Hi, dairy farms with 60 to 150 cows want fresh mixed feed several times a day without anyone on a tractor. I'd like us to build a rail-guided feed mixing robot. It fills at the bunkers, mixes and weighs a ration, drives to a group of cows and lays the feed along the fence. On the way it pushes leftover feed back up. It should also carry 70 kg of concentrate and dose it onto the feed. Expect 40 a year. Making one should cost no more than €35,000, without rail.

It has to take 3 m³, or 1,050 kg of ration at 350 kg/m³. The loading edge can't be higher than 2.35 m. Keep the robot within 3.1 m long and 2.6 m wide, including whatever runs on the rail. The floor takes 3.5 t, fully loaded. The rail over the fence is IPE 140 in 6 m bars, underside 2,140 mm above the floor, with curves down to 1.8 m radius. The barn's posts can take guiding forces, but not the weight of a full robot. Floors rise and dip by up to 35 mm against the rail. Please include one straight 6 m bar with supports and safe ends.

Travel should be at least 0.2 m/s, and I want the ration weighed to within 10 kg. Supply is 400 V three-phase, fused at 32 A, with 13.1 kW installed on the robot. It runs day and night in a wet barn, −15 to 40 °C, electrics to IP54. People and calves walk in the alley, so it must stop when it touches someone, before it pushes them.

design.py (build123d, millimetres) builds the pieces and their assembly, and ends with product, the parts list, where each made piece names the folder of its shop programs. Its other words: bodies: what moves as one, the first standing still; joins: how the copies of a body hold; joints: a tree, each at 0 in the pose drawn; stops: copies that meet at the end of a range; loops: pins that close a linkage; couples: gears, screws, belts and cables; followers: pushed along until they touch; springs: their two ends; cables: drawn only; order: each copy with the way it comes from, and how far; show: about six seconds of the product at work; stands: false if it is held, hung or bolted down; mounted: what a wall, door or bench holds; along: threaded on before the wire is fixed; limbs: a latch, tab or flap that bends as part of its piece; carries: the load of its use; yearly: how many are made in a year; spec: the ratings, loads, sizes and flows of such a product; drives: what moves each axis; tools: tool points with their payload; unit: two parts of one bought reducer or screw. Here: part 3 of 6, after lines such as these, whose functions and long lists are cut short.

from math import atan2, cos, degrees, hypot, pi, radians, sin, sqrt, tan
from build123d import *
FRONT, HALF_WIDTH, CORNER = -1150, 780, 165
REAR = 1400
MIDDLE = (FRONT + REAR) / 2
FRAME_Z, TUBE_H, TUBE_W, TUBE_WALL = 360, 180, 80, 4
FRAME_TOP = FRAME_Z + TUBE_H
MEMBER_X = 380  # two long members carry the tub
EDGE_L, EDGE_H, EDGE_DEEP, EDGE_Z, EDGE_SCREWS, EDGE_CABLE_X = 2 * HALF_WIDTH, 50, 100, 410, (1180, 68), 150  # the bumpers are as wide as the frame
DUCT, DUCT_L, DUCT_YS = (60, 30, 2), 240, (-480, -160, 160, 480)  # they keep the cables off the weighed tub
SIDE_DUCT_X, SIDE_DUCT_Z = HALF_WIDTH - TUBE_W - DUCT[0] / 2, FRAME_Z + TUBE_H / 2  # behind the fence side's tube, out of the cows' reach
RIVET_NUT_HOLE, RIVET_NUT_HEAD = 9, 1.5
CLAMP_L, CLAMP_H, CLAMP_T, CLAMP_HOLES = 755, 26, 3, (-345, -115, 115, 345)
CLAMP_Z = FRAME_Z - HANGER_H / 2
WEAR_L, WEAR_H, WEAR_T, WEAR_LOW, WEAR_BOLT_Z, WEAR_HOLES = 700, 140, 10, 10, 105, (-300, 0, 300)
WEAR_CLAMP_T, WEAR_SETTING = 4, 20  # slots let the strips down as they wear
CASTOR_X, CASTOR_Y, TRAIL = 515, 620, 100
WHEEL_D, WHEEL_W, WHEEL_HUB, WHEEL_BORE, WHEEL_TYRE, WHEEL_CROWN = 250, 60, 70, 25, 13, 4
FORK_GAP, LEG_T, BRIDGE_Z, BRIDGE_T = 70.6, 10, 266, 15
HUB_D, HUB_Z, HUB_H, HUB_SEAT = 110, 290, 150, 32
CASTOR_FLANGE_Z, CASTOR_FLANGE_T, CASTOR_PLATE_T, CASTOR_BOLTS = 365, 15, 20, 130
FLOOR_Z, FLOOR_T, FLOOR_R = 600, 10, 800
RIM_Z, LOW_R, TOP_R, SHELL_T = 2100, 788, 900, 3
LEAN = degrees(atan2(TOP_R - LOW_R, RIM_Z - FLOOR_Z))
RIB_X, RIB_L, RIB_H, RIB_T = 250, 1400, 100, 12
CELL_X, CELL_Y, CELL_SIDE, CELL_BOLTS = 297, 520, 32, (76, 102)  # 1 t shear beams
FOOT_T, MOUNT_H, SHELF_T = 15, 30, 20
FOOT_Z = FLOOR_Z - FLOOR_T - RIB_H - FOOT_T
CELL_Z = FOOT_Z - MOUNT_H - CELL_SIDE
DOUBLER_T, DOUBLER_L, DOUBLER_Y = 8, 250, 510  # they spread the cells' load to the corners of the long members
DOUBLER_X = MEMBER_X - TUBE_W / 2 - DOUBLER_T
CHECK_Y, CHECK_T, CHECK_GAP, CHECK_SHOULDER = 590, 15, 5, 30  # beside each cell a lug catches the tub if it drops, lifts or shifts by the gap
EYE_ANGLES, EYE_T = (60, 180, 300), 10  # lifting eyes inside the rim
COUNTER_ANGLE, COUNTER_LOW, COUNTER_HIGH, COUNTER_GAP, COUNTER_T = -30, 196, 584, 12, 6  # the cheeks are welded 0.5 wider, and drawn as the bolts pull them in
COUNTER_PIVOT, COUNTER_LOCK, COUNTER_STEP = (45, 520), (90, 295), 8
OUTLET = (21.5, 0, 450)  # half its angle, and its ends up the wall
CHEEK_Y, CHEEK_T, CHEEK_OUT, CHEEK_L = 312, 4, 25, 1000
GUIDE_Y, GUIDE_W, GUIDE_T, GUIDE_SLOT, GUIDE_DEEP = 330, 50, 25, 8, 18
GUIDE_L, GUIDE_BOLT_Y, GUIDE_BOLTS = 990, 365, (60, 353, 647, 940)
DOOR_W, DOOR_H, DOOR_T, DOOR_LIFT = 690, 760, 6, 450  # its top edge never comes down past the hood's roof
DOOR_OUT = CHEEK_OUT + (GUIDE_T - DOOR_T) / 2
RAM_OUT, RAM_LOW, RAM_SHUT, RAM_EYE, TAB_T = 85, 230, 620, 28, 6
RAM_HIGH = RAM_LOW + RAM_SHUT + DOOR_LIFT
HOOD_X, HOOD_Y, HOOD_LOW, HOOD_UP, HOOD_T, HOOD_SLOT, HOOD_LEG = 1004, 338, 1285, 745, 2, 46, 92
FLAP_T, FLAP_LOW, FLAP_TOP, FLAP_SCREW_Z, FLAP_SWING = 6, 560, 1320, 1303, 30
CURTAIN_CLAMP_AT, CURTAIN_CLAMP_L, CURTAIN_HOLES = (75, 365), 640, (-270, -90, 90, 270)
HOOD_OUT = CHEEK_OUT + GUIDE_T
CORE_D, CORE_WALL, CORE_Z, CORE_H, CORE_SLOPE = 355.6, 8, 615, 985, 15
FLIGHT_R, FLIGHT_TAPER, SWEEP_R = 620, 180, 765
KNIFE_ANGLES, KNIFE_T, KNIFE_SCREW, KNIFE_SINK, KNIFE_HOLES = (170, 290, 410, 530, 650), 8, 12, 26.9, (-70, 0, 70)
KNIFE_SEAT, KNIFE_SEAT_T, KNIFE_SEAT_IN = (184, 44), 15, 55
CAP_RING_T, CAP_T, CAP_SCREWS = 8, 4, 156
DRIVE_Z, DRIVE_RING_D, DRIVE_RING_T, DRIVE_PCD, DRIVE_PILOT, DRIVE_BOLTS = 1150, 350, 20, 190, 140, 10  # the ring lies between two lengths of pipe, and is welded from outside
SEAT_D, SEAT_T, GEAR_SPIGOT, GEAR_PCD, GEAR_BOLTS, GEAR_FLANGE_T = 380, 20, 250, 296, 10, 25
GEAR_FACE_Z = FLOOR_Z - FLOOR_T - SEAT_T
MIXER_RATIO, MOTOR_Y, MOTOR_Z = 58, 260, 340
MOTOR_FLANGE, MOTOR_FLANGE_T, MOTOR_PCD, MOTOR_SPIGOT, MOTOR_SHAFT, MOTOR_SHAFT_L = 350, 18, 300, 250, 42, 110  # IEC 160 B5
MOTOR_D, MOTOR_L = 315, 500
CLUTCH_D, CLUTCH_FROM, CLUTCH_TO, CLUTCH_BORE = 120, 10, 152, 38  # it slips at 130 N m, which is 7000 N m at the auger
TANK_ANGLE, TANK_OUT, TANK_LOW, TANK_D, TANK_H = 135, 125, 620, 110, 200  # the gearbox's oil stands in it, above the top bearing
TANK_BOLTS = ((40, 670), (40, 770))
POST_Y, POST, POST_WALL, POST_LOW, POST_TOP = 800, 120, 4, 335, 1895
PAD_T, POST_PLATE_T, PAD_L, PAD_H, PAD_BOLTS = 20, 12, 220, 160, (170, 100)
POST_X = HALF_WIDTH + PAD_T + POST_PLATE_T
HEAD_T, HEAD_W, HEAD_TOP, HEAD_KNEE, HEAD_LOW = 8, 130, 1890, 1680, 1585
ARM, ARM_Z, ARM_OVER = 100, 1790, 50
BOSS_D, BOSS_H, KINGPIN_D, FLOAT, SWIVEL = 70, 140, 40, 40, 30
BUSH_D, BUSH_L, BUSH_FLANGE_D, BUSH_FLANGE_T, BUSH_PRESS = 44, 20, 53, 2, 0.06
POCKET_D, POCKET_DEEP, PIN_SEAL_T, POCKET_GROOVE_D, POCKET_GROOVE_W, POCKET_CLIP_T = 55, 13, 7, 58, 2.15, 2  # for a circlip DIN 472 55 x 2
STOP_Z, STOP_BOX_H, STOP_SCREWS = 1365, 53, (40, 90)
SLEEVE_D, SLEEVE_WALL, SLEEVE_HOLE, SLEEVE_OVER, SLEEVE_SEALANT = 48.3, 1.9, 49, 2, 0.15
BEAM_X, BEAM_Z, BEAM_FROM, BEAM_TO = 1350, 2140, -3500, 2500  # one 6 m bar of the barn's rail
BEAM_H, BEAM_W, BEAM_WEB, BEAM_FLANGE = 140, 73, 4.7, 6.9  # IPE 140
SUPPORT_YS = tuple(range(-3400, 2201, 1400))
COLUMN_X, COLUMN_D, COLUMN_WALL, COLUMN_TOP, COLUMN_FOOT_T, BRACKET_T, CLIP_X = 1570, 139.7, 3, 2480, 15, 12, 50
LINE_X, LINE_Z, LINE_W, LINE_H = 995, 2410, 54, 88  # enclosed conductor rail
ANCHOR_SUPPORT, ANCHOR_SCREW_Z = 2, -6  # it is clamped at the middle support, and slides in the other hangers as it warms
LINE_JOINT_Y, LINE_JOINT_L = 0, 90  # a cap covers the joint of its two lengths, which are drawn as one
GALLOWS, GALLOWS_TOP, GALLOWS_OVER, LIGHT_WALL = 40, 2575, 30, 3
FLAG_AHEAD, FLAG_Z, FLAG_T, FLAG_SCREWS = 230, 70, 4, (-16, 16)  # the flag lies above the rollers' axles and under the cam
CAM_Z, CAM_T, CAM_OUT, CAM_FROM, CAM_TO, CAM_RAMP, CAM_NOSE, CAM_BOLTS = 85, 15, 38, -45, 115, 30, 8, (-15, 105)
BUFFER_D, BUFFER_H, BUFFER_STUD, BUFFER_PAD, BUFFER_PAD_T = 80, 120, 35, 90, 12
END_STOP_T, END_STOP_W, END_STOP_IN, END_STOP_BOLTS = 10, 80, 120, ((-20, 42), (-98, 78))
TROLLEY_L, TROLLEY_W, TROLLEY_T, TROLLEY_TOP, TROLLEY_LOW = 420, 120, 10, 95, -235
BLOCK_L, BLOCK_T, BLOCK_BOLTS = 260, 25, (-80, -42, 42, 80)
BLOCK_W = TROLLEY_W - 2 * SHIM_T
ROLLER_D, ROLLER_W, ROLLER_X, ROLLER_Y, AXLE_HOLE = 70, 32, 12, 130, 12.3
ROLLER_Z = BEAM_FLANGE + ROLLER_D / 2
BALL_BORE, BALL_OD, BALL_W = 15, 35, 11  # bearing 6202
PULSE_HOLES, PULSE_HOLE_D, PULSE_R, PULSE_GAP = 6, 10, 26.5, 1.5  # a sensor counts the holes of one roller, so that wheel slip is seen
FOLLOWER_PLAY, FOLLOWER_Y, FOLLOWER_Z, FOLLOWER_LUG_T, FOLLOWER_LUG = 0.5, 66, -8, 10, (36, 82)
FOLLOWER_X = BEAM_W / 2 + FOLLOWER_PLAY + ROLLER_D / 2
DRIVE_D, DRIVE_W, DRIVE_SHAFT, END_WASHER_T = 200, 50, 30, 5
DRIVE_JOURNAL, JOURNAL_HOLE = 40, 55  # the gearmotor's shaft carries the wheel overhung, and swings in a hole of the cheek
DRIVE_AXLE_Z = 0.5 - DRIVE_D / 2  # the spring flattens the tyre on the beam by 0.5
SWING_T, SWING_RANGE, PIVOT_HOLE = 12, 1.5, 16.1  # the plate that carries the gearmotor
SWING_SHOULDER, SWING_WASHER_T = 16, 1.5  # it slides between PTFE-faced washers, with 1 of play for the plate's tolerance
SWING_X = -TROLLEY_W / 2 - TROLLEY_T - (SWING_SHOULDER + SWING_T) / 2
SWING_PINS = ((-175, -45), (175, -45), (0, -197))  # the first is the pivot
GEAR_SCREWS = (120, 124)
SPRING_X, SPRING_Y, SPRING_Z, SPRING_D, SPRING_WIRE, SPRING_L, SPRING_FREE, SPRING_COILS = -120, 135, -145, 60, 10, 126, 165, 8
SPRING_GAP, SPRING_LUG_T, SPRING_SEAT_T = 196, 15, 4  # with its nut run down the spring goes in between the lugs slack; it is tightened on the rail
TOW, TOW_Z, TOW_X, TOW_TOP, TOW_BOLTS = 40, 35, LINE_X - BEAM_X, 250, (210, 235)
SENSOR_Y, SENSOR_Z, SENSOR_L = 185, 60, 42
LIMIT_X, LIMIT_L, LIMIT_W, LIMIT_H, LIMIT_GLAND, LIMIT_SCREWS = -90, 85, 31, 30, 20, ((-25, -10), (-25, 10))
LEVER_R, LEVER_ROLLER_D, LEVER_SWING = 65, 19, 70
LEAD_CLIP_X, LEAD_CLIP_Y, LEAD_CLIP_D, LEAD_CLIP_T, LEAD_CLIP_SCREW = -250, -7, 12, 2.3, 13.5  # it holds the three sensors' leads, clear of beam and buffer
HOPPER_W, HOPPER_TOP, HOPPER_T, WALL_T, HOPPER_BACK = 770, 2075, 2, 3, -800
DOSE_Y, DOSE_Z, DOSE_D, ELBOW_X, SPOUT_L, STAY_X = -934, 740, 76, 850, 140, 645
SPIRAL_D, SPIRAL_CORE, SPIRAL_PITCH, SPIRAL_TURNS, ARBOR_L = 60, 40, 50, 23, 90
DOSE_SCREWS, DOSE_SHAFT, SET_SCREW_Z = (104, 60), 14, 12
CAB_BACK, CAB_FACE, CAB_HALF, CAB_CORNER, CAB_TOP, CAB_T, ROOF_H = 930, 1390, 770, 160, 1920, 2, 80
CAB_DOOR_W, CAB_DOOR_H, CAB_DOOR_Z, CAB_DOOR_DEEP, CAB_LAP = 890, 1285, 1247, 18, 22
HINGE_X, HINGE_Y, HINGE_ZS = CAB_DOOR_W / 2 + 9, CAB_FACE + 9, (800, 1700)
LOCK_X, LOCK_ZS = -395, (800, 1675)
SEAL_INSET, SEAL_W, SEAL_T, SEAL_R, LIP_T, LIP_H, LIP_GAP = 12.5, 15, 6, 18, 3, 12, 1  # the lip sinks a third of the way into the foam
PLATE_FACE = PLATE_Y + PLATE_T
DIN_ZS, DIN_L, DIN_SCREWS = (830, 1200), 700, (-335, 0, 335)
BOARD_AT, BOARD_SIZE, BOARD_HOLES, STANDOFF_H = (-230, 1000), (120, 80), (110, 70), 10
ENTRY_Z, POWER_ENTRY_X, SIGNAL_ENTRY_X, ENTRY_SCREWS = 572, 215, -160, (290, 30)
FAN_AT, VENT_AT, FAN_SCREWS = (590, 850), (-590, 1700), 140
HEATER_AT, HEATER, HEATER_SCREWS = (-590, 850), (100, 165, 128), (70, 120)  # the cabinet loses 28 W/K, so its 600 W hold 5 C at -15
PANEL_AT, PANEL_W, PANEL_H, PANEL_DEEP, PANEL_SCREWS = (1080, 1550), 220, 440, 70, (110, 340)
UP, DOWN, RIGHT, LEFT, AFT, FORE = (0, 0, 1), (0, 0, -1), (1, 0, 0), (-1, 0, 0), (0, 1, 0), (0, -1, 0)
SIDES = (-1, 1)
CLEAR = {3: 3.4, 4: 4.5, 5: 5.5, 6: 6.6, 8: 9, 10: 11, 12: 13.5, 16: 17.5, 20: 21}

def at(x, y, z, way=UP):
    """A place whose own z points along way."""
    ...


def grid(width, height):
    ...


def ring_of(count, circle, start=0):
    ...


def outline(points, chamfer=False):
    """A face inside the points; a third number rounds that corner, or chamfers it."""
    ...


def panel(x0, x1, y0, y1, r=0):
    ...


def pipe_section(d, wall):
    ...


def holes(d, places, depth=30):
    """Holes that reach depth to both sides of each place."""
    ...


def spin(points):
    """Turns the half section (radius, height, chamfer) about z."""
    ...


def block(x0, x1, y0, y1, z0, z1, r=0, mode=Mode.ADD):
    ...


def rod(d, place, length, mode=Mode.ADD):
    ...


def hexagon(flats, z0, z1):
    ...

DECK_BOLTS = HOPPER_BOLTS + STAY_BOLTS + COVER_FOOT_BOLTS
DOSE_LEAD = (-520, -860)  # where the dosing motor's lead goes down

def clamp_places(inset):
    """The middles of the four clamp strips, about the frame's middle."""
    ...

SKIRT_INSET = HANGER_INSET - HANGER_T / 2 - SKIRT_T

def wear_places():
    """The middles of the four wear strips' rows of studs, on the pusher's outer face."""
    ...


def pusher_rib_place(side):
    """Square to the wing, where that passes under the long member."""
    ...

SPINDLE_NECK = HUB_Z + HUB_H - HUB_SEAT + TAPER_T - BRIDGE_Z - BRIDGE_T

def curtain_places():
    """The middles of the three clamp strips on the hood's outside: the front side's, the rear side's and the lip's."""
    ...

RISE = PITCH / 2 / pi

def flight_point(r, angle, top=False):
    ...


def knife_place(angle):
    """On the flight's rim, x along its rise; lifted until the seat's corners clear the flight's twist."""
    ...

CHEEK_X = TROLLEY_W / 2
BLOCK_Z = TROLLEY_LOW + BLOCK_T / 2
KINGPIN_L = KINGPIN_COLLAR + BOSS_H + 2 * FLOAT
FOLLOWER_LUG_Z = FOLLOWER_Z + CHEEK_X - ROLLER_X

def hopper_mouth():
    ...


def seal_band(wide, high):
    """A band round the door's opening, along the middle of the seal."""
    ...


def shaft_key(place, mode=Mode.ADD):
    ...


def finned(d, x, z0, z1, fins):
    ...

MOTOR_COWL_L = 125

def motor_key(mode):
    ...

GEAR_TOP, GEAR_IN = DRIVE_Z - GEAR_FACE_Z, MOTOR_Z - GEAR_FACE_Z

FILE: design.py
def make_gearbox_output():
    low = GEAR_IN + 18.3  # bevel wheel, planet carriers and output flange, turning as one
    with BuildPart() as part:
        spin([(0, low), (36, low), (68, low + 16), (68, low + 36), (40, low + 36), (40, 41), (80, 41), (80, 100), (40, 100), (40, 240), (80, 240), (80, 299), (40, 299), (40, GEAR_TOP - 28),
              (115, GEAR_TOP - 28), (115, GEAR_TOP), (DRIVE_PILOT / 2, GEAR_TOP), (DRIVE_PILOT / 2, GEAR_TOP + 12, 2), (0, GEAR_TOP + 12)])
        holes(16, [(x, y, GEAR_TOP) for x, y in ring_of(DRIVE_BOLTS, DRIVE_PCD, 18)], 29)
    return part.part


def input_key(mode):
    block(-5, 5, 0, CLUTCH_BORE / 2 + 3, MOTOR_SHAFT_L + 5, CLUTCH_TO - 2 * (mode == Mode.ADD), mode=mode)  # DIN 6885, 10 x 8


def make_gearbox_input():
    r, stub = CLUTCH_BORE / 2, MOTOR_SHAFT_L + 4
    with BuildPart() as part:
        spin([(0, stub), (r, stub, 1), (r, CLUTCH_TO), (34, CLUTCH_TO), (34, CLUTCH_TO + 2), (45, CLUTCH_TO + 2), (45, CLUTCH_TO + 26), (34, CLUTCH_TO + 26), (34, MOTOR_Y - 68), (18, MOTOR_Y - 36), (0, MOTOR_Y - 36)])
        input_key(Mode.ADD)
    return part.part


def make_slip_clutch():
    r, web = CLUTCH_D / 2, MOTOR_SHAFT_L + 0.2  # its two hubs and its friction discs are drawn as one
    with BuildPart() as part:
        spin([(MOTOR_SHAFT / 2, CLUTCH_FROM, 1), (36, CLUTCH_FROM, 1), (36, 60), (r, 60, 2), (r, 125, 2), (33, 125), (33, CLUTCH_TO, 1), (CLUTCH_BORE / 2, CLUTCH_TO, 1), (CLUTCH_BORE / 2, web + 3), (0, web + 3),
              (0, web), (MOTOR_SHAFT / 2, web)])
        motor_key(Mode.SUBTRACT)
        input_key(Mode.SUBTRACT)
    return part.part


TANK_NIPPLES = (-20, 20)


def make_oil_tank():
    (out, low), (_, high) = TANK_BOLTS
    with BuildPart() as part:
        rod(TANK_D, (TANK_OUT, 0, TANK_LOW), TANK_H)
        block(out - 18, TANK_OUT - TANK_D / 2 + 5, -1.5 * TAB_T, -TAB_T / 2, low - 20, high + 20)
        rod(45, (TANK_OUT, 0, TANK_LOW + TANK_H), 22)  # filler cap and breather
        for y in TANK_NIPPLES:
            rod(14, (TANK_OUT, y, TANK_LOW - 20), 20)
        holes(CLEAR[8], [at(x, 0, z, FORE) for x, z in TANK_BOLTS])
    return part.part


TRAVEL_AXIS_X, TRAVEL_COWL_Z, TRAVEL_D = -98, -260, 142  # frame 71; brake, encoder and fan lie under the cowl


def make_travel_motor():
    with BuildPart() as part:
        extrude(Plane.YZ * panel(-75, 75, -73, 73, 12), -12)
        extrude(Plane.YZ.offset(-12) * panel(-48, 48, -75, 55, 20), -140)
        rod(70, at(0, 0, 0, RIGHT), 3)
        rod(118, (TRAVEL_AXIS_X, 0, -110), 36)
        finned(TRAVEL_D, TRAVEL_AXIS_X, TRAVEL_COWL_Z, -110, 16)
        rod(TRAVEL_D - 4, (TRAVEL_AXIS_X, 0, TRAVEL_COWL_Z), 6)
        rod(110, (TRAVEL_AXIS_X, 0, TRAVEL_COWL_Z - 70), 70)
        block(TRAVEL_AXIS_X - 112, TRAVEL_AXIS_X - 55, -42, 42, -200, -116, 6)  # terminal box
        holes(CLEAR[8], [at(0, y, z, RIGHT) for z, y in grid(*GEAR_SCREWS)], 13)
        holes(DRIVE_JOURNAL + 0.1, [at(0, 0, 0, RIGHT)], 120)
    return part.part


def make_travel_shaft():
    hub = -SWING_X - DRIVE_W / 2
    with BuildPart() as part:
        spin([(0, -119.8), (DRIVE_JOURNAL / 2, -119.8), (DRIVE_JOURNAL / 2, hub), (DRIVE_SHAFT / 2, hub), (DRIVE_SHAFT / 2, hub + DRIVE_W - 1, 1), (0, hub + DRIVE_W - 1)])
        shaft_key((DRIVE_SHAFT / 2 - 1, 0, -SWING_X))
        holes(10, [(0, 0, hub + DRIVE_W - 1)], 26)
    return part.part


def make_dosing_motor():
    with BuildPart() as part:
        block(-60, 60, -45, 45, -8, 0, 8)
        rod(SPIRAL_D + 4, (0, 0, 0), 2)
        block(-36, 36, -40, 52, -85, -8, 10)
        rod(70, at(0, 52, -48, AFT), 125)
        holes(CLEAR[6], grid(*DOSE_SCREWS), 9)
        holes(DOSE_SHAFT + 0.1, [(0, 0)], 60)
    return part.part


def make_dosing_shaft():
    with BuildPart() as part:
        rod(DOSE_SHAFT, (0, 0, -59.8), 100)
        block(6, 8, -7, 7, 6, 41, mode=Mode.SUBTRACT)  # flat for the set screw
    return part.part


def make_spiral():
    with BuildPart() as part:
        with BuildSketch() as band:
            add(pipe_section(SPIRAL_D, (SPIRAL_D - SPIRAL_CORE) / 2))
            add(outline([(0, 0), (60, -15), (60, 15)]), mode=Mode.INTERSECT)
        part.pending_faces.clear()
        add(Solid.extrude_linear_with_rotation(band.face(), (0, 0, 0), (0, 0, SPIRAL_PITCH * SPIRAL_TURNS), 360 * SPIRAL_TURNS))
    return part.part


def ram_fork(z, way):
    block(-20, 20, -TAB_T / 2 - 0.2, TAB_T / 2 + 0.2, min(z - 20 * way, z + 16 * way), max(z - 20 * way, z + 16 * way), mode=Mode.SUBTRACT)
    holes(12.4, [at(0, 0, z, AFT)])


def make_actuator_housing():
    with BuildPart() as part:
        block(-RAM_EYE / 2, RAM_EYE / 2, -RAM_EYE / 2, RAM_EYE / 2, -RAM_EYE / 2, 20)
        block(-26, 78, -26, 26, 20, 70, 25)
        rod(48, (52, 0, 70), 115)  # motor
        spin([(0, 60), (20, 60), (20, RAM_SHUT - 45), (22, RAM_SHUT - 45), (22, RAM_SHUT - 30), (0, RAM_SHUT - 30)])
        rod(RAM_EYE + 0.2, (0, 0, 70), RAM_SHUT, Mode.SUBTRACT)
        ram_fork(0, 1)
    return part.part


def make_actuator_rod():
    with BuildPart() as part:
        rod(RAM_EYE - 0.1, (0, 0, 70), RAM_SHUT - 90)
        block(-RAM_EYE / 2, RAM_EYE / 2, -RAM_EYE / 2, RAM_EYE / 2, RAM_SHUT - 26, RAM_SHUT + 15)
        ram_fork(RAM_SHUT, -1)
    return part.part


# Rail parts


END_STOPS = ((BEAM_FROM + END_STOP_IN, 1), (BEAM_TO - END_STOP_IN, -1))  # its face, and the way it looks
RUN_ENDS = [(y + way * (BUFFER_H + BLOCK_L / 2), way) for y, way in END_STOPS]  # where a trolley meets its buffer
FLAGS = [at(-BEAM_WEB / 2, y + way * FLAG_AHEAD + SENSOR_Y, FLAG_Z, LEFT) for y, way in RUN_ENDS]
FLAG_FIXINGS = [flag * Pos(y, 0) for flag in FLAGS for y in FLAG_SCREWS]
CAMS = [Plane((-BEAM_WEB / 2, y, CAM_Z + CAM_T / 2), x_dir=(0, way, 0), z_dir=(0, 0, way)).location for y, way in RUN_ENDS]
CAM_FIXINGS = [cam * at(x, -BEAM_WEB, 0, FORE) for cam in CAMS for x in CAM_BOLTS]


def make_beam():
    x, y, web = BEAM_W / 2, BEAM_FLANGE, BEAM_WEB / 2
    half = [(x, 0), (x, y), (web, y, 7), (web, BEAM_H - y, 7), (x, BEAM_H - y), (x, BEAM_H)]
    with BuildPart() as part:
        extrude(Plane.XZ.offset(-BEAM_TO) * outline(half + [(-p[0], *p[1:]) for p in half[::-1]]), BEAM_TO - BEAM_FROM)
        holes(CLEAR[12], [at(0, y + way * along, z, LEFT) for y, way in END_STOPS for along, z in END_STOP_BOLTS])
        holes(4, FLAG_FIXINGS)
        holes(CLEAR[6], CAM_FIXINGS)
    return part.part


def make_girder_clip():
    inner, step = BEAM_W / 2 - CLIP_X, -BEAM_FLANGE
    with BuildPart() as part:
        extrude(Plane.XZ * outline([(inner + 0.5, 0), (14, 0), (14, -20), (-14, -20), (-28, step - 5), (-28, step), (inner + 0.5, step)]), 14, both=True)
        holes(CLEAR[12], [(0, 0)])
    return part.part


def make_buffer():
    with BuildPart() as part:
        spin([(0, -BUFFER_STUD), (6, -BUFFER_STUD), (6, 0), (BUFFER_D / 2, 0), (BUFFER_D / 2, BUFFER_H, 3), (0, BUFFER_H)])
    return part.part


LINE_SKIN = [(LINE_W / 2, 0), (LINE_W / 2, LINE_H - 12), (LINE_W / 2 + 3, LINE_H - 12), (LINE_W / 2 + 3, LINE_H)]


def make_conductor_housing():
    half = [(7, 3), (7, 0), *LINE_SKIN]
    inside = [(LINE_W / 2 - 3, LINE_H - 3), (LINE_W / 2 - 3, 3)]
    with BuildPart() as part:
        extrude(Plane.XZ.offset(-BEAM_TO) * outline(half + [(-u, v) for u, v in half[::-1]] + [(-u, v) for u, v in inside[::-1]] + inside), BEAM_TO - BEAM_FROM)
    return part.part


def make_conductor_cap(length):
    """It closes the housing at y = 0; the long one holds the supply's terminals."""
    with BuildPart() as part:
        block(-LINE_W / 2 - 6, LINE_W / 2 + 6, -25, length, -3, LINE_H + 3)
        tight = [(u - 0.04, v) for u, v in LINE_SKIN]
        extrude(Plane.XZ * outline(tight + [(-u, v) for u, v in tight[::-1]]), 25, mode=Mode.SUBTRACT)
    return part.part


def make_conductor_joint():
    """It snaps over the housing's rib from above."""
    wide, rib = LINE_SKIN[2]
    outside, inside = [(wide + 3, 0), (wide + 3, LINE_H + 3)], [(wide + 0.1, LINE_H), (wide + 0.1, rib), (wide - 0.6, rib), (wide + 0.1, rib - 6), (wide + 0.1, 0)]
    half = inside + outside
    with BuildPart() as part:
        extrude(Plane.XZ * outline(half + [(-u, v) for u, v in half[::-1]]), LINE_JOINT_L / 2, both=True)
    return part.part


def make_conductor_strip():
    with BuildPart() as part:
        block(-0.75, 0.75, BEAM_FROM, BEAM_TO, -6, 6)
    return part.part


def hanger():
    x, top = LINE_W / 2, GALLOWS_TOP - GALLOWS - LINE_Z - LINE_H
    half = [(x + 0.2, -15), (x + 6, -15), (x + 6, 3), (12, 3), (12, top)]
    room = [(x + 0.2, -12), (x + 3.2, -12), (x + 3.2, 0.2)]
    extrude(Plane.XZ * outline(half + [(-u, v) for u, v in half[::-1]] + [(-u, v) for u, v in room] + room[::-1]), 20, both=True)
    rod(8, (0, 0, top), GALLOWS + 14)


def make_conductor_hanger():
    with BuildPart() as part:
        hanger()
    return part.part


ANCHOR_BOSSES = [at(side * (LINE_W / 2 + 15), 0, ANCHOR_SCREW_Z, (side, 0, 0)) for side in SIDES]


def make_conductor_anchor():
    with BuildPart() as part:
        hanger()
        for boss in ANCHOR_BOSSES:
            rod(14, boss * Pos(0, 0, -10), 10)
        holes(6, ANCHOR_BOSSES, 12)  # two screws pinch the housing's rib
    return part.part


COLLECTOR_X = TOW / 2
COLLECTOR_BOLTS = [BEAM_Z + z - LINE_Z for z in TOW_BOLTS]


def make_collector():
    """Its carriage floats 15 each way on a towing link; the two are drawn as one"""
    with BuildPart() as part:
        block(-20, 20, -90, 90, 3.5, 70, 4)
        for z in STRIP_ZS:
            block(4.6 - LINE_W / 2, LINE_W / 2 - 4.6, -25, 25, z - 5, z + 5)  # carbon shoes
        block(-5, 5, -40, 40, -14, 4)
        block(-TOW / 2, 60, -30, 30, -19.5, -10, 4)  # it lids the towing tube
        block(COLLECTOR_X, 60, -30, 30, -72, -12, 4)  # terminal box
        holes(6, [at(COLLECTOR_X, 0, z, LEFT) for z in COLLECTOR_BOLTS], 14)
    return part.part


STRIP_ZS = (25, 55)


# Sensors and switchgear


def make_load_cell():
    half = CELL_SIDE / 2
    with BuildPart() as part:
        block(-half, half, -115, 15, 0, CELL_SIDE)
        holes(CLEAR[12], [(0, -y) for y in (0, *CELL_BOLTS)], 40)
        holes(20, [at(side * half, -38, half, RIGHT) for side in SIDES], 12)  # gauge pockets
    return part.part


def make_load_mount():
    with BuildPart() as part:
        spin([(6, 0), (15, 0), (15, 2), (30, 2), (30, MOUNT_H), (6, MOUNT_H), (6, MOUNT_H + 14), (0, MOUNT_H + 14), (0, 17), (6, 17)])
    return part.part


def make_edge_carrier():
    with BuildPart() as part:
        block(-EDGE_L / 2, EDGE_L / 2, -18, 18, 0, 8, 3)
        for side in SIDES:  # ears above and below the rubber, where the screws can be reached
            x, y = side * EDGE_SCREWS[0] / 2, EDGE_SCREWS[1] / 2 + 10
            block(x - 14, x + 14, -y, y, 0, 8, 3)
        with BuildSketch(), Locations(*grid(*EDGE_SCREWS)):
            SlotOverall(11, CLEAR[6])
        extrude(amount=8, mode=Mode.SUBTRACT)
    return part.part


def make_edge_profile():
    half = EDGE_H / 2
    with BuildPart() as part:
        extrude(Plane.YZ * outline([(-half, 8), (half, 8), (half, EDGE_DEEP, 10), (-half, EDGE_DEEP, 10)]), EDGE_L / 2, both=True)
        extrude(Plane.YZ * panel(4 - half, half - 4, 18, EDGE_DEEP - 4, 6), EDGE_L / 2 - 4, both=True, mode=Mode.SUBTRACT)
    return part.part


def make_stop_box():
    with BuildPart() as part:
        block(-34, 34, -55, 55, 0, STOP_BOX_H, 5)
        block(-31.5, 31.5, -52.5, 52.5, 4, 50, 3, Mode.SUBTRACT)
        holes(CLEAR[4], grid(*STOP_SCREWS), 5)
        holes(20.5, [(0, 0)], 5)  # its lead leaves through the back
        holes(9, [(x, y, STOP_BOX_H) for x, y in grid(*STOP_SCREWS)], 4)
        rod(29.5, (0, 0, STOP_BOX_H), 11)
        holes(18.2, [(0, 0, 64)], 6)
    return part.part


def make_stop_button():
    with BuildPart() as part:
        spin([(0, 63), (9, 63), (9, 73), (20, 73, 1), (20, 92, 7), (0, 92)])
    return part.part


def make_sensor(length):
    with BuildPart() as part:
        spin([(0, -length), (9, -length), (9, 0), (13, 0), (13, 4), (7, 4), (7, 14), (0, 14)])
    return part.part


PULSE_L = CHEEK_X + TROLLEY_T - ROLLER_X - ROLLER_W - PULSE_GAP
PULSE_SENSOR = [(0, -PULSE_L), (4, -PULSE_L), (4, 0), (7, 0), (7, 4), (4, 4), (4, 14), (0, 14)]


def make_limit_switch():
    with BuildPart() as part:
        block(-LIMIT_L, 12, -LIMIT_W / 2, LIMIT_W / 2, 0, LIMIT_H, 3)
        rod(16, at(-LIMIT_L, 0, LIMIT_H / 2, LEFT), LIMIT_GLAND)
        holes(8.1, [(0, 0, LIMIT_H)], 16)
        holes(CLEAR[4], LIMIT_SCREWS, LIMIT_H + 1)
    return part.part


def make_limit_lever():
    with BuildPart() as part:
        rod(8, (0, 0, LIMIT_H - 16), 17)
        block(-7, LEVER_R + 7, -7, 7, LIMIT_H + 1, LIMIT_H + 4, 6)
        rod(LEVER_ROLLER_D, (LEVER_R, 0, LIMIT_H + 4), 7)  # its roller turns, but is drawn fixed
    return part.part


def make_heater():
    w, h, deep = HEATER
    with BuildPart() as part:
        block(-w / 2, w / 2, -h / 2, h / 2, 0, deep, 6)
        with Locations((0, 0, 0.55 * deep)), GridLocations(w / 8, 0, 6, 1):
            Box(w / 14, h + 2, 0.6 * deep, mode=Mode.SUBTRACT)  # its fan blows upward through the fins
        holes(5, grid(*HEATER_SCREWS), 12)
    return part.part


def make_flag():
    with BuildPart() as part:
        block(-25, 25, -12, 12, 0, FLAG_T, 3)
        with Locations(*[(x, 0, FLAG_T) for x in FLAG_SCREWS]):
            CounterSinkHole(CLEAR[4] / 2, 1.12 * 4, counter_sink_angle=90)
    return part.part


def make_operator_panel():
    half = PANEL_H / 2
    with BuildPart() as part:
        extrude(Plane.YZ * outline([(-half, 0), (half, 0), (half - 55, PANEL_DEEP, 4), (-half, PANEL_DEEP, 4)]), PANEL_W / 2, both=True)
        block(-85, 85, 10, 135, PANEL_DEEP - 2, PANEL_DEEP, 4, Mode.SUBTRACT)  # screen
        with Locations((0, -100, PANEL_DEEP)), GridLocations(42, 42, 4, 4):
            Box(30, 30, 2)  # keys
        holes(5, grid(*PANEL_SCREWS), 12)
    return part.part


def make_din_rail():
    with BuildPart() as part:
        half = [(12.5, 0), (12.5, 6.5), (17.5, 6.5), (17.5, 7.5), (11.5, 7.5), (11.5, 1)]
        extrude(Plane.YZ * outline(half + [(-u, v) for u, v in half[::-1]]), DIN_L / 2, both=True)
        holes(CLEAR[5], [(x, 0) for x in DIN_SCREWS])
    return part.part


def make_din_device(w, h, deep):
    """A module whose clip grips a 35 mm rail (EN 60715)."""
    half = [(16.9, 4), (h / 2, 4), (h / 2, deep - 18), (h / 2 - 14, deep - 18), (h / 2 - 14, deep)]
    clip = [(16.9, 6.4), (17.6, 6.4), (17.6, 7.5)]
    with BuildPart() as part:
        extrude(Plane.YZ * outline(half + [(-u, v) for u, v in half[::-1]] + [(-u, v) for u, v in clip] + clip[::-1]), w / 2, both=True)
    return part.part


def make_plate_device(w, h, deep, screws):
    """An inverter or resistor with a screw tab above and below."""
    with BuildPart() as part:
        block(-w / 2, w / 2, -h / 2 - 22, h / 2 + 22, 0, 4, 4)
        block(-w / 2, w / 2, -h / 2, h / 2, 4, deep, 4)
        with Locations((0, 0, 0.25 * deep)), GridLocations(w / 6, 0, 5, 1):
            Box(w / 10, h + 2, 0.25 * deep, mode=Mode.SUBTRACT)  # cooling ducts
        holes(CLEAR[5], screws, 5)
    return part.part


def make_standoff():
    with BuildPart() as part:
        hexagon(5.5, 0, STANDOFF_H)
        rod(3, (0, 0, -6), 6)
        holes(3, [(0, 0, STANDOFF_H)], 7)
    return part.part


def make_entry_plate(ports):
    with BuildPart() as part:
        block(-155, 155, -24, 24, 0, 8, 6)
        holes(CLEAR[4], grid(*ENTRY_SCREWS))
        for x, d in ports:
            holes(d + 0.4, [(x, 0)])
    return part.part


def make_filter(deep):
    with BuildPart() as part:
        block(-78, 78, -78, 78, 0, 8, 6)
        block(-62, 62, -62, 62, -deep, 0, 4)
        rod(116, (0, 0, -deep), deep - 1, Mode.SUBTRACT)
        with GridLocations(0, 14, 1, 7):
            Box(90, 7, 20, mode=Mode.SUBTRACT)  # louvres
        holes(CLEAR[4], grid(FAN_SCREWS, FAN_SCREWS))
    return part.part


def make_panel_fitting(profile):
    with BuildPart() as part:
        spin(profile)
    return part.part


BEACON = [(0, -14), (10, -14), (10, 0), (25, 0), (25, 55), (24, 55), (24, 130, 6), (0, 130)]
AERIAL = [(0, -12), (6, -12), (6, 0), (22, 0), (22, 8), (5, 22), (4, 260, 2), (0, 260)]
ISOLATOR_FRONT = [(0, -12), (11, -12), (11, 0), (33, 0), (33, 8, 2), (20, 8), (18, 34, 3), (0, 34)]  # its knob turns a quarter, but is drawn fixed
ISOLATOR_BODY = [(11, 0), (32, 0), (32, 70, 3), (0, 70), (0, 12), (11, 12)]
RESET_BUTTON = [(0, -18), (11, -18), (11, 0), (14, 0), (14, 2.5, 1), (0, 2.5)]
STOP_COLLAR = [(0, -13), (11, -13), (11, 0), (14.75, 0), (14.75, 11, 1), (9.1, 11), (9.1, 5), (0, 5)]  # IEC 60947-5-1, 22 mm mounting
STOP_CONTACTS = [(11, 0), (14.5, 0), (14.5, 6), (19, 6), (19, 45, 2), (0, 45), (0, 12), (11, 12)]
OVERRIDE_HEAD = [(0, -13), (11, -13), (11, 0), (15, 0), (15, 9, 1.5), (9.6, 9), (9.6, 2), (0, 2)]
LOCK_GRIP = CAB_DOOR_DEEP + CAB_T
LOCK_BARREL = [(6.5, 0.1 - LOCK_GRIP), (9.5, 0.1 - LOCK_GRIP), (9.5, 0), (12, 0), (12, 2.5, 1), (8, 2.5), (8, 0.95), (6.5, 0.95)]


def make_override_key():
    with BuildPart() as part:
        rod(19, (0, 0, 2), 8.5)
        block(-1, 1, -4, 4, 10, 24)
        extrude(Plane.YZ * panel(-12, 12, 22, 42, 7), 1, both=True)
    return part.part


def make_lock_plug():
    with BuildPart() as part:
        spin([(0, -LOCK_GRIP), (6.45, -LOCK_GRIP), (6.45, 1), (7.9, 1), (7.9, 2.5), (0, 2.5)])
        block(-4, 4, -4, 4, -LOCK_GRIP - 3, -LOCK_GRIP)
        block(-1, 1, -4, 4, -4, 3, mode=Mode.SUBTRACT)  # key slot
        holes(5, [(0, 0, -LOCK_GRIP - 3)], 12)
    return part.part


def make_lock_tongue():
    with BuildPart() as part:
        block(-40, 9, -10, 10, -3, 0, 6)
        for side in SIDES:  # ramps that draw the door in
            extrude(Plane.YZ.offset(-41) * outline([(side * 3, 0), (side * 10, -2.5), (side * 10, 0)]), 27, mode=Mode.SUBTRACT)
        block(-4.05, 4.05, -4.05, 4.05, -3, 0, mode=Mode.SUBTRACT)
    return part.part


def make_door_seal():
    with BuildPart() as part:
        seal_band(SEAL_W, SEAL_T)
    return part.part


def make_hinge_pin_half():
    with BuildPart() as part:
        spin([(0, -40), (7, -40, 3), (7, 0), (4, 0), (4, 27, 1), (0, 27)])
        block(-6, 6, CAB_FACE - HINGE_Y, -3, -37, -1)
    return part.part


def make_hinge_socket_half():
    with BuildPart() as part:
        spin([(4.05, 0), (7, 0), (7, 40, 3), (0, 40), (0, 29), (4.05, 29)])
        block(CAB_DOOR_W / 2 - HINGE_X, -5, -2, 2, 2, 36)
    return part.part


# Where every copy stands


def each(units, *places):
    return [unit * place for unit in units for place in places]


HERE, FLIP = Pos(), Rot(180, 0, 0)

CORNERS = [Pos(x * (HALF_WIDTH - CORNER / 2), MIDDLE + y * (MIDDLE - FRONT - CORNER / 2), FRAME_Z) * Rot(0, 0, x * (90 + 45 * y)) for x in SIDES for y in SIDES]
CASTORS = [Pos(x * CASTOR_X, MIDDLE + y * CASTOR_Y) for x in SIDES for y in SIDES]
AXLES = each(CASTORS, at(0, TRAIL, WHEEL_D / 2, RIGHT))
TAPERS = each(CASTORS, Pos(0, 0, HUB_Z + HUB_SEAT) * FLIP, Pos(0, 0, HUB_Z + HUB_H - HUB_SEAT))
CELLS = [Pos(x * CELL_X, y * CELL_Y) * Rot(0, 0, 90 - 90 * y) for x in SIDES for y in SIDES]
CHECKS = [Pos(x * CELL_X, y * CHECK_Y) * Rot(0, 0, 90 - 90 * x) for x in SIDES for y in SIDES]
WALL = Pos(LOW_R, 0, FLOOR_Z) * Rot(0, LEAN, 0)
COUNTERS = [Rot(0, 0, COUNTER_ANGLE + turn) * WALL for turn in (0, 180)]
GUIDE_FIXINGS = [WALL * at(HOOD_OUT, side * GUIDE_BOLT_Y, up, RIGHT) for side in SIDES for up in GUIDE_BOLTS]
GUIDE_WASHERS = [place * Pos(0, 0, HOOD_T * (up < HOOD_UP)) for place, up in zip(GUIDE_FIXINGS, 2 * GUIDE_BOLTS)]
CURTAIN_CLAMPS = each([WALL], *curtain_places())
CURTAIN_FIXINGS = each(CURTAIN_CLAMPS, *[Pos(x, 0) for x in CURTAIN_HOLES])
TANK = Rot(0, 0, TANK_ANGLE) * WALL
RAM = WALL * Pos(RAM_OUT, 0, RAM_HIGH) * FLIP
RAM_PINS = [WALL * at(RAM_OUT, -RAM_EYE / 2, up, FORE) for up in (RAM_HIGH, RAM_LOW)]
AUGER = Pos(0, 0, CORE_Z)
KNIVES = [AUGER * knife_place(angle) for angle in KNIFE_ANGLES]
CAP = Pos(0, 0, CORE_Z + CORE_H) * Rot(0, -CORE_SLOPE, 0)
MOTOR = at(0, MOTOR_Y, MOTOR_Z, FORE)
POSTS = [Pos(0, side * POST_Y) for side in SIDES]
TROLLEYS = [Pos(BEAM_X, side * POST_Y, BEAM_Z) for side in SIDES]
POST_CAPS = each(POSTS, Pos(POST_X + POST / 2, 0, POST_TOP - POST / 2) * Rot(0, -45, 0))
CAP_GROMMETS = [cap * Rot(0, 0, 90 - 90 * side) for cap, side in zip(POST_CAPS, SIDES)]
POCKETS = each(POSTS, Pos(BEAM_X, 0, ARM_Z + BOSS_H / 2 - POCKET_DEEP), Pos(BEAM_X, 0, ARM_Z - BOSS_H / 2 + POCKET_DEEP) * FLIP)
FOLLOWERS = [Pos(x * FOLLOWER_X, y * FOLLOWER_Y, FOLLOWER_Z) for x in SIDES for y in SIDES]
ROLLERS = each(TROLLEYS, *[at(x * ROLLER_X, y * ROLLER_Y, ROLLER_Z, (x, 0, 0)) for x in SIDES for y in SIDES], *FOLLOWERS)  # on each trolley four carry, and four follow
LIMITS = each(TROLLEYS, Pos(LIMIT_X, 0, TOW_Z + TOW / 2))
LEAD_CLIPS = each(TROLLEYS, Pos(LEAD_CLIP_X, LEAD_CLIP_Y, TOW_Z + TOW / 2))
BEARINGS = each(ROLLERS, HERE, Pos(0, 0, ROLLER_W - BALL_W))
HANDED = list(zip(TROLLEYS, (1, -1)))  # the rear drive has the front one's pieces, turned over
GEARMOTORS = [trolley * Pos(SWING_X, 0, DRIVE_AXLE_Z) * Rot(-90 * hand, 0, 0) for trolley, hand in HANDED]
DRIVE_WHEELS = each(TROLLEYS, at(0, 0, DRIVE_AXLE_Z, RIGHT))
SPRINGS = [trolley * Pos(SPRING_X, hand * SPRING_Y, SPRING_Z) for trolley, hand in HANDED]
CHEEK_LUG_Z = SPRING_L + SPRING_SEAT_T - SPRING_GAP - SPRING_LUG_T
SWING_SCREWS = each(TROLLEYS, *[at(-CHEEK_X - TROLLEY_T, y, z, LEFT) for y, z in SWING_PINS])
STOPS = each(POSTS, Plane((POST_X, 0, STOP_Z), x_dir=FORE, z_dir=LEFT).location)
SUPPORTS = [Pos(0, y) for y in SUPPORT_YS]
BEAM_TOP = BEAM_Z + BEAM_H
CLIPS = each(SUPPORTS, *[Pos(BEAM_X + side * CLIP_X, 0, BEAM_TOP) * Rot(0, 0, 90 - 90 * side) for side in SIDES])
BEAM = Pos(BEAM_X, 0, BEAM_Z)
RAIL_ENDS = [BEAM * Pos(0, y) * Rot(0, 0, 90 - 90 * way) for y, way in END_STOPS]
RAIL_END_BOLTS = each(RAIL_ENDS, *[at(-BEAM_WEB / 2, y, z, LEFT) for y, z in END_STOP_BOLTS])
HANGERS = each(SUPPORTS, Pos(LINE_X, 0, LINE_Z + LINE_H))
LID = Pos(0, sum(hopper_mouth()) / 2, HOPPER_TOP + HOPPER_T)
DOSING = at(-HOPPER_W / 2, DOSE_Y, DOSE_Z, RIGHT)
ELBOW = Pos(ELBOW_X, DOSE_Y, DOSE_Z)
EDGES = [at(0, FRONT - RIVET_NUT_HEAD, EDGE_Z, FORE), at(0, REAR + RIVET_NUT_HEAD, EDGE_Z, AFT)]
SKIRT = Pos(0, MIDDLE, CLAMP_Z)
CLAMPS = each([SKIRT], *clamp_places(SKIRT_INSET))
WEARS = each([Pos(0, MIDDLE)], *wear_places())
CAB_DOOR = at(0, CAB_FACE + CAB_DOOR_DEEP, CAB_DOOR_Z, AFT)
LOCKS = [at(LOCK_X, CAB_FACE + CAB_DOOR_DEEP, z, AFT) for z in LOCK_ZS]
ROOF_TOP = CAB_TOP + ROOF_H
DIN_DEVICES = {  # its rail, places along it, width, height, depth
    "Terminal strip": (0, (145,), 410, 70, 60), "Branch breaker": (0, (-96,), 54, 85, 75), "Heater breaker": (0, (-290,), 36, 85, 75), "Brake relay": (0, (-180, -140), 18, 90, 80),
    "Main breaker": (1, (305,), 54, 85, 75), "Control supply": (1, (253,), 40, 125, 115), "Contactor": (1, (205, 157), 45, 85, 95), "Safety relay": (1, (110,), 45, 100, 115),
    "Power supply": (1, (52,), 65, 125, 125), "Motor driver": (1, (-20, -65), 35, 100, 90), "Fuse module": (1, (-96,), 18, 90, 100), "Controller": (1, (-210,), 200, 100, 80),
    "Fan thermostat": (1, (-331,), 33, 60, 43)}


def on_plate(x, z, out=0):
    return at(x, PLATE_FACE + out, z, AFT)


def on_back(x, z, out=0):
    return at(x, CAB_BACK - CAB_T - out, z, FORE)


EARTHS = {  # the piece that each stud is welded to
    "Mounting plate-1": on_plate(375, 765), "Cabinet back-1": at(460, CAB_BACK, 700, AFT), "Cabinet door-1": CAB_DOOR * Pos(370, 480, -CAB_T) * FLIP,
    "Long member-2": Pos(MEMBER_X, 870, FRAME_TOP), "Tub floor-1": at(310, 690, FLOOR_Z - FLOOR_T, DOWN)}


def bar_from(start, way, toward):
    """The place of a mitred bar that runs from start along way, with its long side toward the other vector."""
    return Plane(start, x_dir=toward, z_dir=way).location


AT = {
    "End tube": [Pos(0, FRONT, FRAME_Z), Pos(0, REAR, FRAME_Z) * Rot(0, 0, 180)],
    "Corner tube": CORNERS,
    "Bumper wing": each(CORNERS, Pos(0, 0, EDGE_Z - FRAME_Z)),
    "Side tube": [Pos(-HALF_WIDTH, MIDDLE, FRAME_Z) * Rot(0, 0, -90)],
    "Fence side tube": [Pos(HALF_WIDTH, MIDDLE, FRAME_Z) * Rot(0, 0, 90)],
    "Long member": [Pos(x * MEMBER_X, MIDDLE, FRAME_Z + TUBE_H / 2) for x in SIDES],
    "Front deck": [Pos(0, 0, FRAME_TOP)],
    "Rear deck": [Pos(0, 0, FRAME_TOP)],
    "Weld nut": [Pos(x, y, FRAME_TOP) * FLIP for x, y in DECK_BOLTS],
    "Castor plate": [place * Pos(0, 0, CASTOR_FLANGE_Z + CASTOR_FLANGE_T) * Rot(0, 0, 180 * (place.position.X < 0)) for place in CASTORS],
    "Cable duct": [Pos(x * MEMBER_X, y, FRAME_TOP + DUCT[1] / 2) for x in SIDES for y in DUCT_YS] + [Pos(SIDE_DUCT_X, y, SIDE_DUCT_Z) for y in DUCT_YS],
    "Doubler": [at(x * (DOUBLER_X + DOUBLER_T / 2), y * DOUBLER_Y, FRAME_Z + TUBE_H / 2, (-x, 0, 0)) for x in SIDES for y in SIDES],
    "Check lug": each(CHECKS, Pos(0, 0, FOOT_Z - CHECK_GAP - CHECK_T)),
    "Cell shelf": [Pos(x * CELL_X, y * (CELL_Y - sum(CELL_BOLTS) / 2), CELL_Z - SHELF_T) * Rot(0, 0, 90 - 90 * x) for x in SIDES for y in SIDES],
    "Post pad": each(POSTS, at(HALF_WIDTH, 0, FRAME_Z + TUBE_H / 2, RIGHT)),
    "Skirt hanger": [SKIRT, SKIRT * FLIP],
    "Skirt": [SKIRT],
    "Skirt clamp": CLAMPS,
    "Skirt screw": each(CLAMPS, *[Pos(x, 0, CLAMP_T) for x in CLAMP_HOLES]),
    "Pusher blade": [Pos(0, MIDDLE)],
    "Pusher rib": [pusher_rib_place(side) for side in SIDES],
    "Wear strip": WEARS,
    "Wear clamp": each(WEARS, Pos(0, 0, WEAR_T)),
    "Wear stud": each(WEARS, *[Pos(x, 0) for x in WEAR_HOLES]),
    "Wear nut": each(WEARS, *[Pos(x, 0, WEAR_T + WEAR_CLAMP_T) for x in WEAR_HOLES]),
    "Safety edge carrier": EDGES,
    "Safety edge profile": EDGES,
    "Rivet nut": each(EDGES, *[Pos(x, y, -RIVET_NUT_HEAD) for x, y in grid(*EDGE_SCREWS)]),
    "Safety edge screw": each(EDGES, *[Pos(x, y, 8) for x, y in grid(*EDGE_SCREWS)]),
    "Grommet": ([Pos(*DOSE_LEAD, FRAME_TOP)] + [at(way * EDGE_CABLE_X, y + way * (TUBE_W - TUBE_WALL), EDGE_Z, (0, way, 0)) for y, way in ((FRONT, 1), (REAR, -1))]
                + each(STOPS, Pos(0, 0, -POST_WALL))),
    "Castor hub": each(CASTORS, Pos(0, 0, HUB_Z)),
    "Castor flange": each(CASTORS, Pos(0, 0, CASTOR_FLANGE_Z)),
    "Castor spindle": each(CASTORS, Pos(0, 0, BRIDGE_Z + BRIDGE_T)),
    "Fork bridge": each(CASTORS, Pos(0, 0, BRIDGE_Z)),
    "Fork leg": each(AXLES, Pos(0, 0, -FORK_GAP / 2 - LEG_T), Pos(0, 0, FORK_GAP / 2)),
    "Axle sleeve": each(AXLES, Pos(0, 0, 0.1 - FORK_GAP / 2)),
    "Axle bolt": each(AXLES, Pos(0, 0, FORK_GAP / 2 + LEG_T)),
    "Axle nut": each(AXLES, Pos(0, 0, -FORK_GAP / 2 - LEG_T) * FLIP),
    "Wheel centre": AXLES,
    "Wheel tyre": AXLES,
    "Wheel bearings": AXLES,
    "Taper bearing cup": TAPERS,
    "Taper bearing cone": TAPERS,
    "Hub seal": each(CASTORS, Pos(0, 0, HUB_Z + 1)),
    "Hub cap": each(CASTORS, Pos(0, 0, HUB_Z + HUB_H)),
    "Thrust washer": each(CASTORS, Pos(0, 0, BRIDGE_Z + BRIDGE_T + SPINDLE_NECK)) + each(TROLLEYS, Pos(0, 0, TROLLEY_LOW - KINGPIN_L) * FLIP),
    "Spindle nut": each(CASTORS, Pos(0, 0, BRIDGE_Z + BRIDGE_T + SPINDLE_NECK + 6)),
    "Castor bolt": each(CASTORS, *[Pos(x, y, CASTOR_FLANGE_Z + CASTOR_FLANGE_T + CASTOR_PLATE_T) for x, y in grid(CASTOR_BOLTS, CASTOR_BOLTS)]),
    "Load cell": each(CELLS, Pos(0, 0, CELL_Z)),
    "Load cell bolt": each(CELLS, *[Pos(0, -y, CELL_Z + CELL_SIDE) for y in CELL_BOLTS]),
    "Load mount": each(CELLS, Pos(0, 0, CELL_Z + CELL_SIDE)),
    "Load mount bolt": each(CELLS, Pos(0, 0, CELL_Z) * FLIP),
    "Check screw": each(CHECKS, Pos(0, 0, FOOT_Z - CHECK_SHOULDER) * FLIP),
    "Check washer": each(CHECKS, Pos(0, 0, FOOT_Z - CHECK_SHOULDER)),
    "Tub floor": [Pos(0, 0, FLOOR_Z - FLOOR_T)],
    "Gearbox seat": [Pos(0, 0, GEAR_FACE_Z)],
    "Floor rib": [at(x * RIB_X, 0, FLOOR_Z - FLOOR_T, RIGHT) for x in SIDES],
    "Tub foot": [Plane((x * CELL_X, y * CELL_Y, FOOT_Z + FOOT_T / 2), x_dir=(x, 0, 0), z_dir=(0, 0, x * y)).location for x in SIDES for y in SIDES],
    "Outlet shell": [Pos(0, 0, FLOOR_Z)],
    "Plain shell": [Pos(0, 0, FLOOR_Z) * Rot(0, 0, 180)],
    "Rim": [Pos(0, 0, RIM_Z)],
    "Lifting eye": [Rot(0, 0, angle) * WALL * at(0, 0, 0, FORE) for angle in EYE_ANGLES],
    "Tank bracket": [TANK * at(0, 0, 0, FORE)],
    "Oil tank": [TANK],
    "Tank bolt": [TANK * at(out, -1.5 * TAB_T, up, FORE) for out, up in TANK_BOLTS],
    "Counter knife cheek": each(COUNTERS, at(0, COUNTER_GAP / 2 + COUNTER_T, 0, FORE), at(0, -COUNTER_GAP / 2, 0, FORE)),
    "Counter knife cap": each(COUNTERS, Pos(0, 0, COUNTER_LOW - COUNTER_T), Pos(0, 0, COUNTER_HIGH)),
    "Counter knife": each(COUNTERS, at(0, 0, 0, FORE)),
    "Counter knife bolt": each(COUNTERS, *[at(out, COUNTER_GAP / 2 + COUNTER_T, up, AFT) for out, up in (COUNTER_PIVOT, COUNTER_LOCK)]),
    "Counter knife nut": each(COUNTERS, *[at(out, -COUNTER_GAP / 2 - COUNTER_T, up, FORE) for out, up in (COUNTER_PIVOT, COUNTER_LOCK)]),
    "Front cheek": [WALL],
    "Rear cheek": [WALL],
    "Lintel": [WALL * Pos(0, 0, OUTLET[2])],
    "Door guide": [WALL * Plane((CHEEK_OUT + GUIDE_T / 2, side * GUIDE_Y, CHEEK_L / 2), x_dir=UP, z_dir=(0, -side, 0)).location for side in SIDES],
    "Outlet hood": [WALL],
    "Front hood side": [WALL],
    "Rear hood side": [WALL],
    "Curtain nut": each(CURTAIN_FIXINGS, Pos(0, 0, -HOOD_T) * FLIP),
    "Outlet flap": [HERE],
    "Side curtain": [WALL * at(0, side * (HOOD_Y + FLAP_T / 2), 0, FORE) for side in SIDES],
    "Curtain clamp": each(CURTAIN_CLAMPS, Pos(0, 0, FLAP_T)),
    "Curtain screw": each(CURTAIN_FIXINGS, Pos(0, 0, FLAP_T + CLAMP_T)),
    "Guide washer": GUIDE_WASHERS,
    "Guide bolt": each(GUIDE_WASHERS, Pos(0, 0, 2)),
    "Guide nut": each(GUIDE_FIXINGS, Pos(0, 0, -GUIDE_T - CHEEK_T) * FLIP),
    "Door": [WALL * at(DOOR_OUT, 0, (DOOR_OUT + DOOR_T) * tan(radians(LEAN)), RIGHT)],
    "Door lug": [WALL * at(0, 0, 0, FORE)],
    "Actuator bracket": [WALL * at(0, 0, 0, FORE)],
    "Actuator housing": [RAM],
    "Actuator rod": [RAM * Pos(0, 0, DOOR_LIFT)],
    "Clevis bolt": RAM_PINS,
    "Clevis nut": each(RAM_PINS, Pos(0, 0, -RAM_EYE) * FLIP),
    "Gearbox housing": [Pos(0, 0, GEAR_FACE_Z)],
    "Gearbox output": [Pos(0, 0, GEAR_FACE_Z)],
    "Gearbox input": [MOTOR],
    "Slip clutch": [MOTOR],
    "Gearbox bolt": [Pos(x, y, FLOOR_Z) for x, y in ring_of(GEAR_BOLTS, GEAR_PCD)],
    "Mixer motor": [MOTOR],
    "Mixer motor cowl": [MOTOR * Pos(0, 0, MOTOR_COWL_L - MOTOR_L)],
    "Mixer motor rotor": [MOTOR],
    "Mixer motor bolt": [MOTOR * Pos(x, y, GEAR_FLANGE_T) for x, y in ring_of(4, MOTOR_PCD, 45)],
    "Mixer motor nut": [MOTOR * Pos(x, y, -MOTOR_FLANGE_T) * FLIP for x, y in ring_of(4, MOTOR_PCD, 45)],
    "Core skirt": [AUGER],
    "Auger core": [AUGER],
    "Lower flight": [AUGER],
    "Upper flight": [AUGER],
    "Drive ring": [Pos(0, 0, DRIVE_Z) * Rot(0, 0, 18)],
    "Drive ring bolt": [Pos(x, y, DRIVE_Z + DRIVE_RING_T) for x, y in ring_of(DRIVE_BOLTS, DRIVE_PCD, 18)],
    "Lifting bar": [CAP * at(0, 0, 0, FORE)],
    "Cap ring": [CAP],
    "Core cap": [CAP * Pos(0, 0, CAP_RING_T)],
    "Cap bolt": [CAP * Pos(x, y, CAP_RING_T + CAP_T) for x, y in ring_of(4, 2 * CAP_SCREWS - 6, 45)],
    "Flight brace": [AUGER * Rot(0, 0, angle) * at(CORE_D / 2, 0, RISE * radians(angle), FORE) for angle in (90, 140)],
    "Kicker": [AUGER * Rot(0, 0, 20) * at(SWEEP_R - 10, 0, flight_point(SWEEP_R - 210, 20.55, True).Z, FORE)],
    "Knife seat": KNIVES,
    "Knife": each(KNIVES, Pos(0, 0, KNIFE_SEAT_T)),
    "Knife screw": each(KNIVES, *[Pos(x, 0, KNIFE_SEAT_T + KNIFE_T) for x in KNIFE_HOLES]),
    "Post": each(POSTS, Pos(POST_X + POST / 2, 0, POST_LOW)),
    "Post cap": POST_CAPS,
    "Post plate": each(POSTS, at(HALF_WIDTH + PAD_T, 0, FRAME_Z + TUBE_H / 2, RIGHT)),
    "Post bolt": each(POSTS, *[at(POST_X, y, FRAME_Z + TUBE_H / 2 + z, RIGHT) for y, z in grid(*PAD_BOLTS)]),
    "Head plate": each(POSTS, *[at(POST_X + POST, side * (ARM + HEAD_T) / 2, ARM_Z, FORE) for side in SIDES]),
    "Arm": each(POSTS, Pos(BEAM_X, 0, ARM_Z)),
    "Arm cap": each(POSTS, at(BEAM_X + ARM_OVER, 0, ARM_Z, RIGHT)),
    "Kingpin boss": each(POSTS, Pos(BEAM_X, 0, ARM_Z)),
    "Kingpin bush": POCKETS,
    "Bush circlip": each(POCKETS, Pos(0, 0, BUSH_FLANGE_T)),
    "Kingpin seal": each(POCKETS, Pos(0, 0, BUSH_FLANGE_T + POCKET_CLIP_T)),
    "Grease nipple": each(POSTS, at(BEAM_X + BOSS_D / 2, 0, ARM_Z, RIGHT)),
    "Cap grommet": CAP_GROMMETS,
    "Cable sleeve": each(POSTS, at(POST_X + POST_WALL + SLEEVE_OVER, 0, SIDE_DUCT_Z, LEFT)),
    "Emergency stop box": STOPS,
    "Emergency stop button": STOPS,
    "Stop box screw": each(STOPS, *[Pos(x, y, 4) for x, y in grid(*STOP_SCREWS)]),
    "Drive cheek": each(TROLLEYS, at(-CHEEK_X - TROLLEY_T, 0, 0, RIGHT)),
    "Idle cheek": each(TROLLEYS, at(CHEEK_X, 0, 0, RIGHT)),
    "Trolley block": each(TROLLEYS, Pos(0, 0, TROLLEY_LOW)),
    "Gauge shim": each(TROLLEYS, *[at(side * BLOCK_W / 2, 0, BLOCK_Z, (side, 0, 0)) for side in SIDES]),
    "Trolley bolt": each(TROLLEYS, *[at(side * (CHEEK_X + TROLLEY_T), y, BLOCK_Z, (side, 0, 0)) for side in SIDES for y in BLOCK_BOLTS]),
    "Kingpin": each(TROLLEYS, Pos(0, 0, TROLLEY_LOW)),
    "Kingpin nut": each(TROLLEYS, Pos(0, 0, TROLLEY_LOW - KINGPIN_L - 6) * FLIP),
    "Roller": ROLLERS,
    "Roller axle": ROLLERS,
    "Roller bearing inner ring": BEARINGS,
    "Roller bearing outer ring": BEARINGS,
    "Bearing spacer": each(ROLLERS, Pos(0, 0, BALL_W)),
    "Roller circlip": each(ROLLERS, Pos(0, 0, -0.15) * FLIP),
    "Roller nut": each(ROLLERS, Pos(0, 0, CHEEK_X + TROLLEY_T - ROLLER_X)),
    "Follower lug": each(each(TROLLEYS, *FOLLOWERS), Pos(0, 0, FOLLOWER_LUG_Z - FOLLOWER_Z)),
    "Swing plate": [trolley * Pos(SWING_X + SWING_T / 2, 0) * Rot(0, 0, 90 - 90 * hand) * at(0, 0, 0, RIGHT) for trolley, hand in HANDED],
    "Swing washer": each(SWING_SCREWS, HERE, Pos(0, 0, SWING_SHOULDER - SWING_WASHER_T)),
    "Swing screw": each(SWING_SCREWS, Pos(0, 0, SWING_SHOULDER)),
    "Swing nut": each(SWING_SCREWS, Pos(0, 0, -TROLLEY_T) * FLIP),
    "Cheek lug": each(SPRINGS, Pos(0, 0, CHEEK_LUG_Z)),
    "Swing lug": each(SPRINGS, Pos(0, 0, SPRING_L + SPRING_SEAT_T)),
    "Spring seat": each(SPRINGS, HERE, Pos(0, 0, SPRING_L) * FLIP),
    "Traction spring": SPRINGS,
    "Spring bolt": each(SPRINGS, Pos(0, 0, CHEEK_LUG_Z) * FLIP),
    "Spring bolt nut": each(SPRINGS, Pos(0, 0, CHEEK_LUG_Z + SPRING_LUG_T)),
    "Spring nut": each(SPRINGS, Pos(0, 0, -SPRING_SEAT_T) * FLIP),
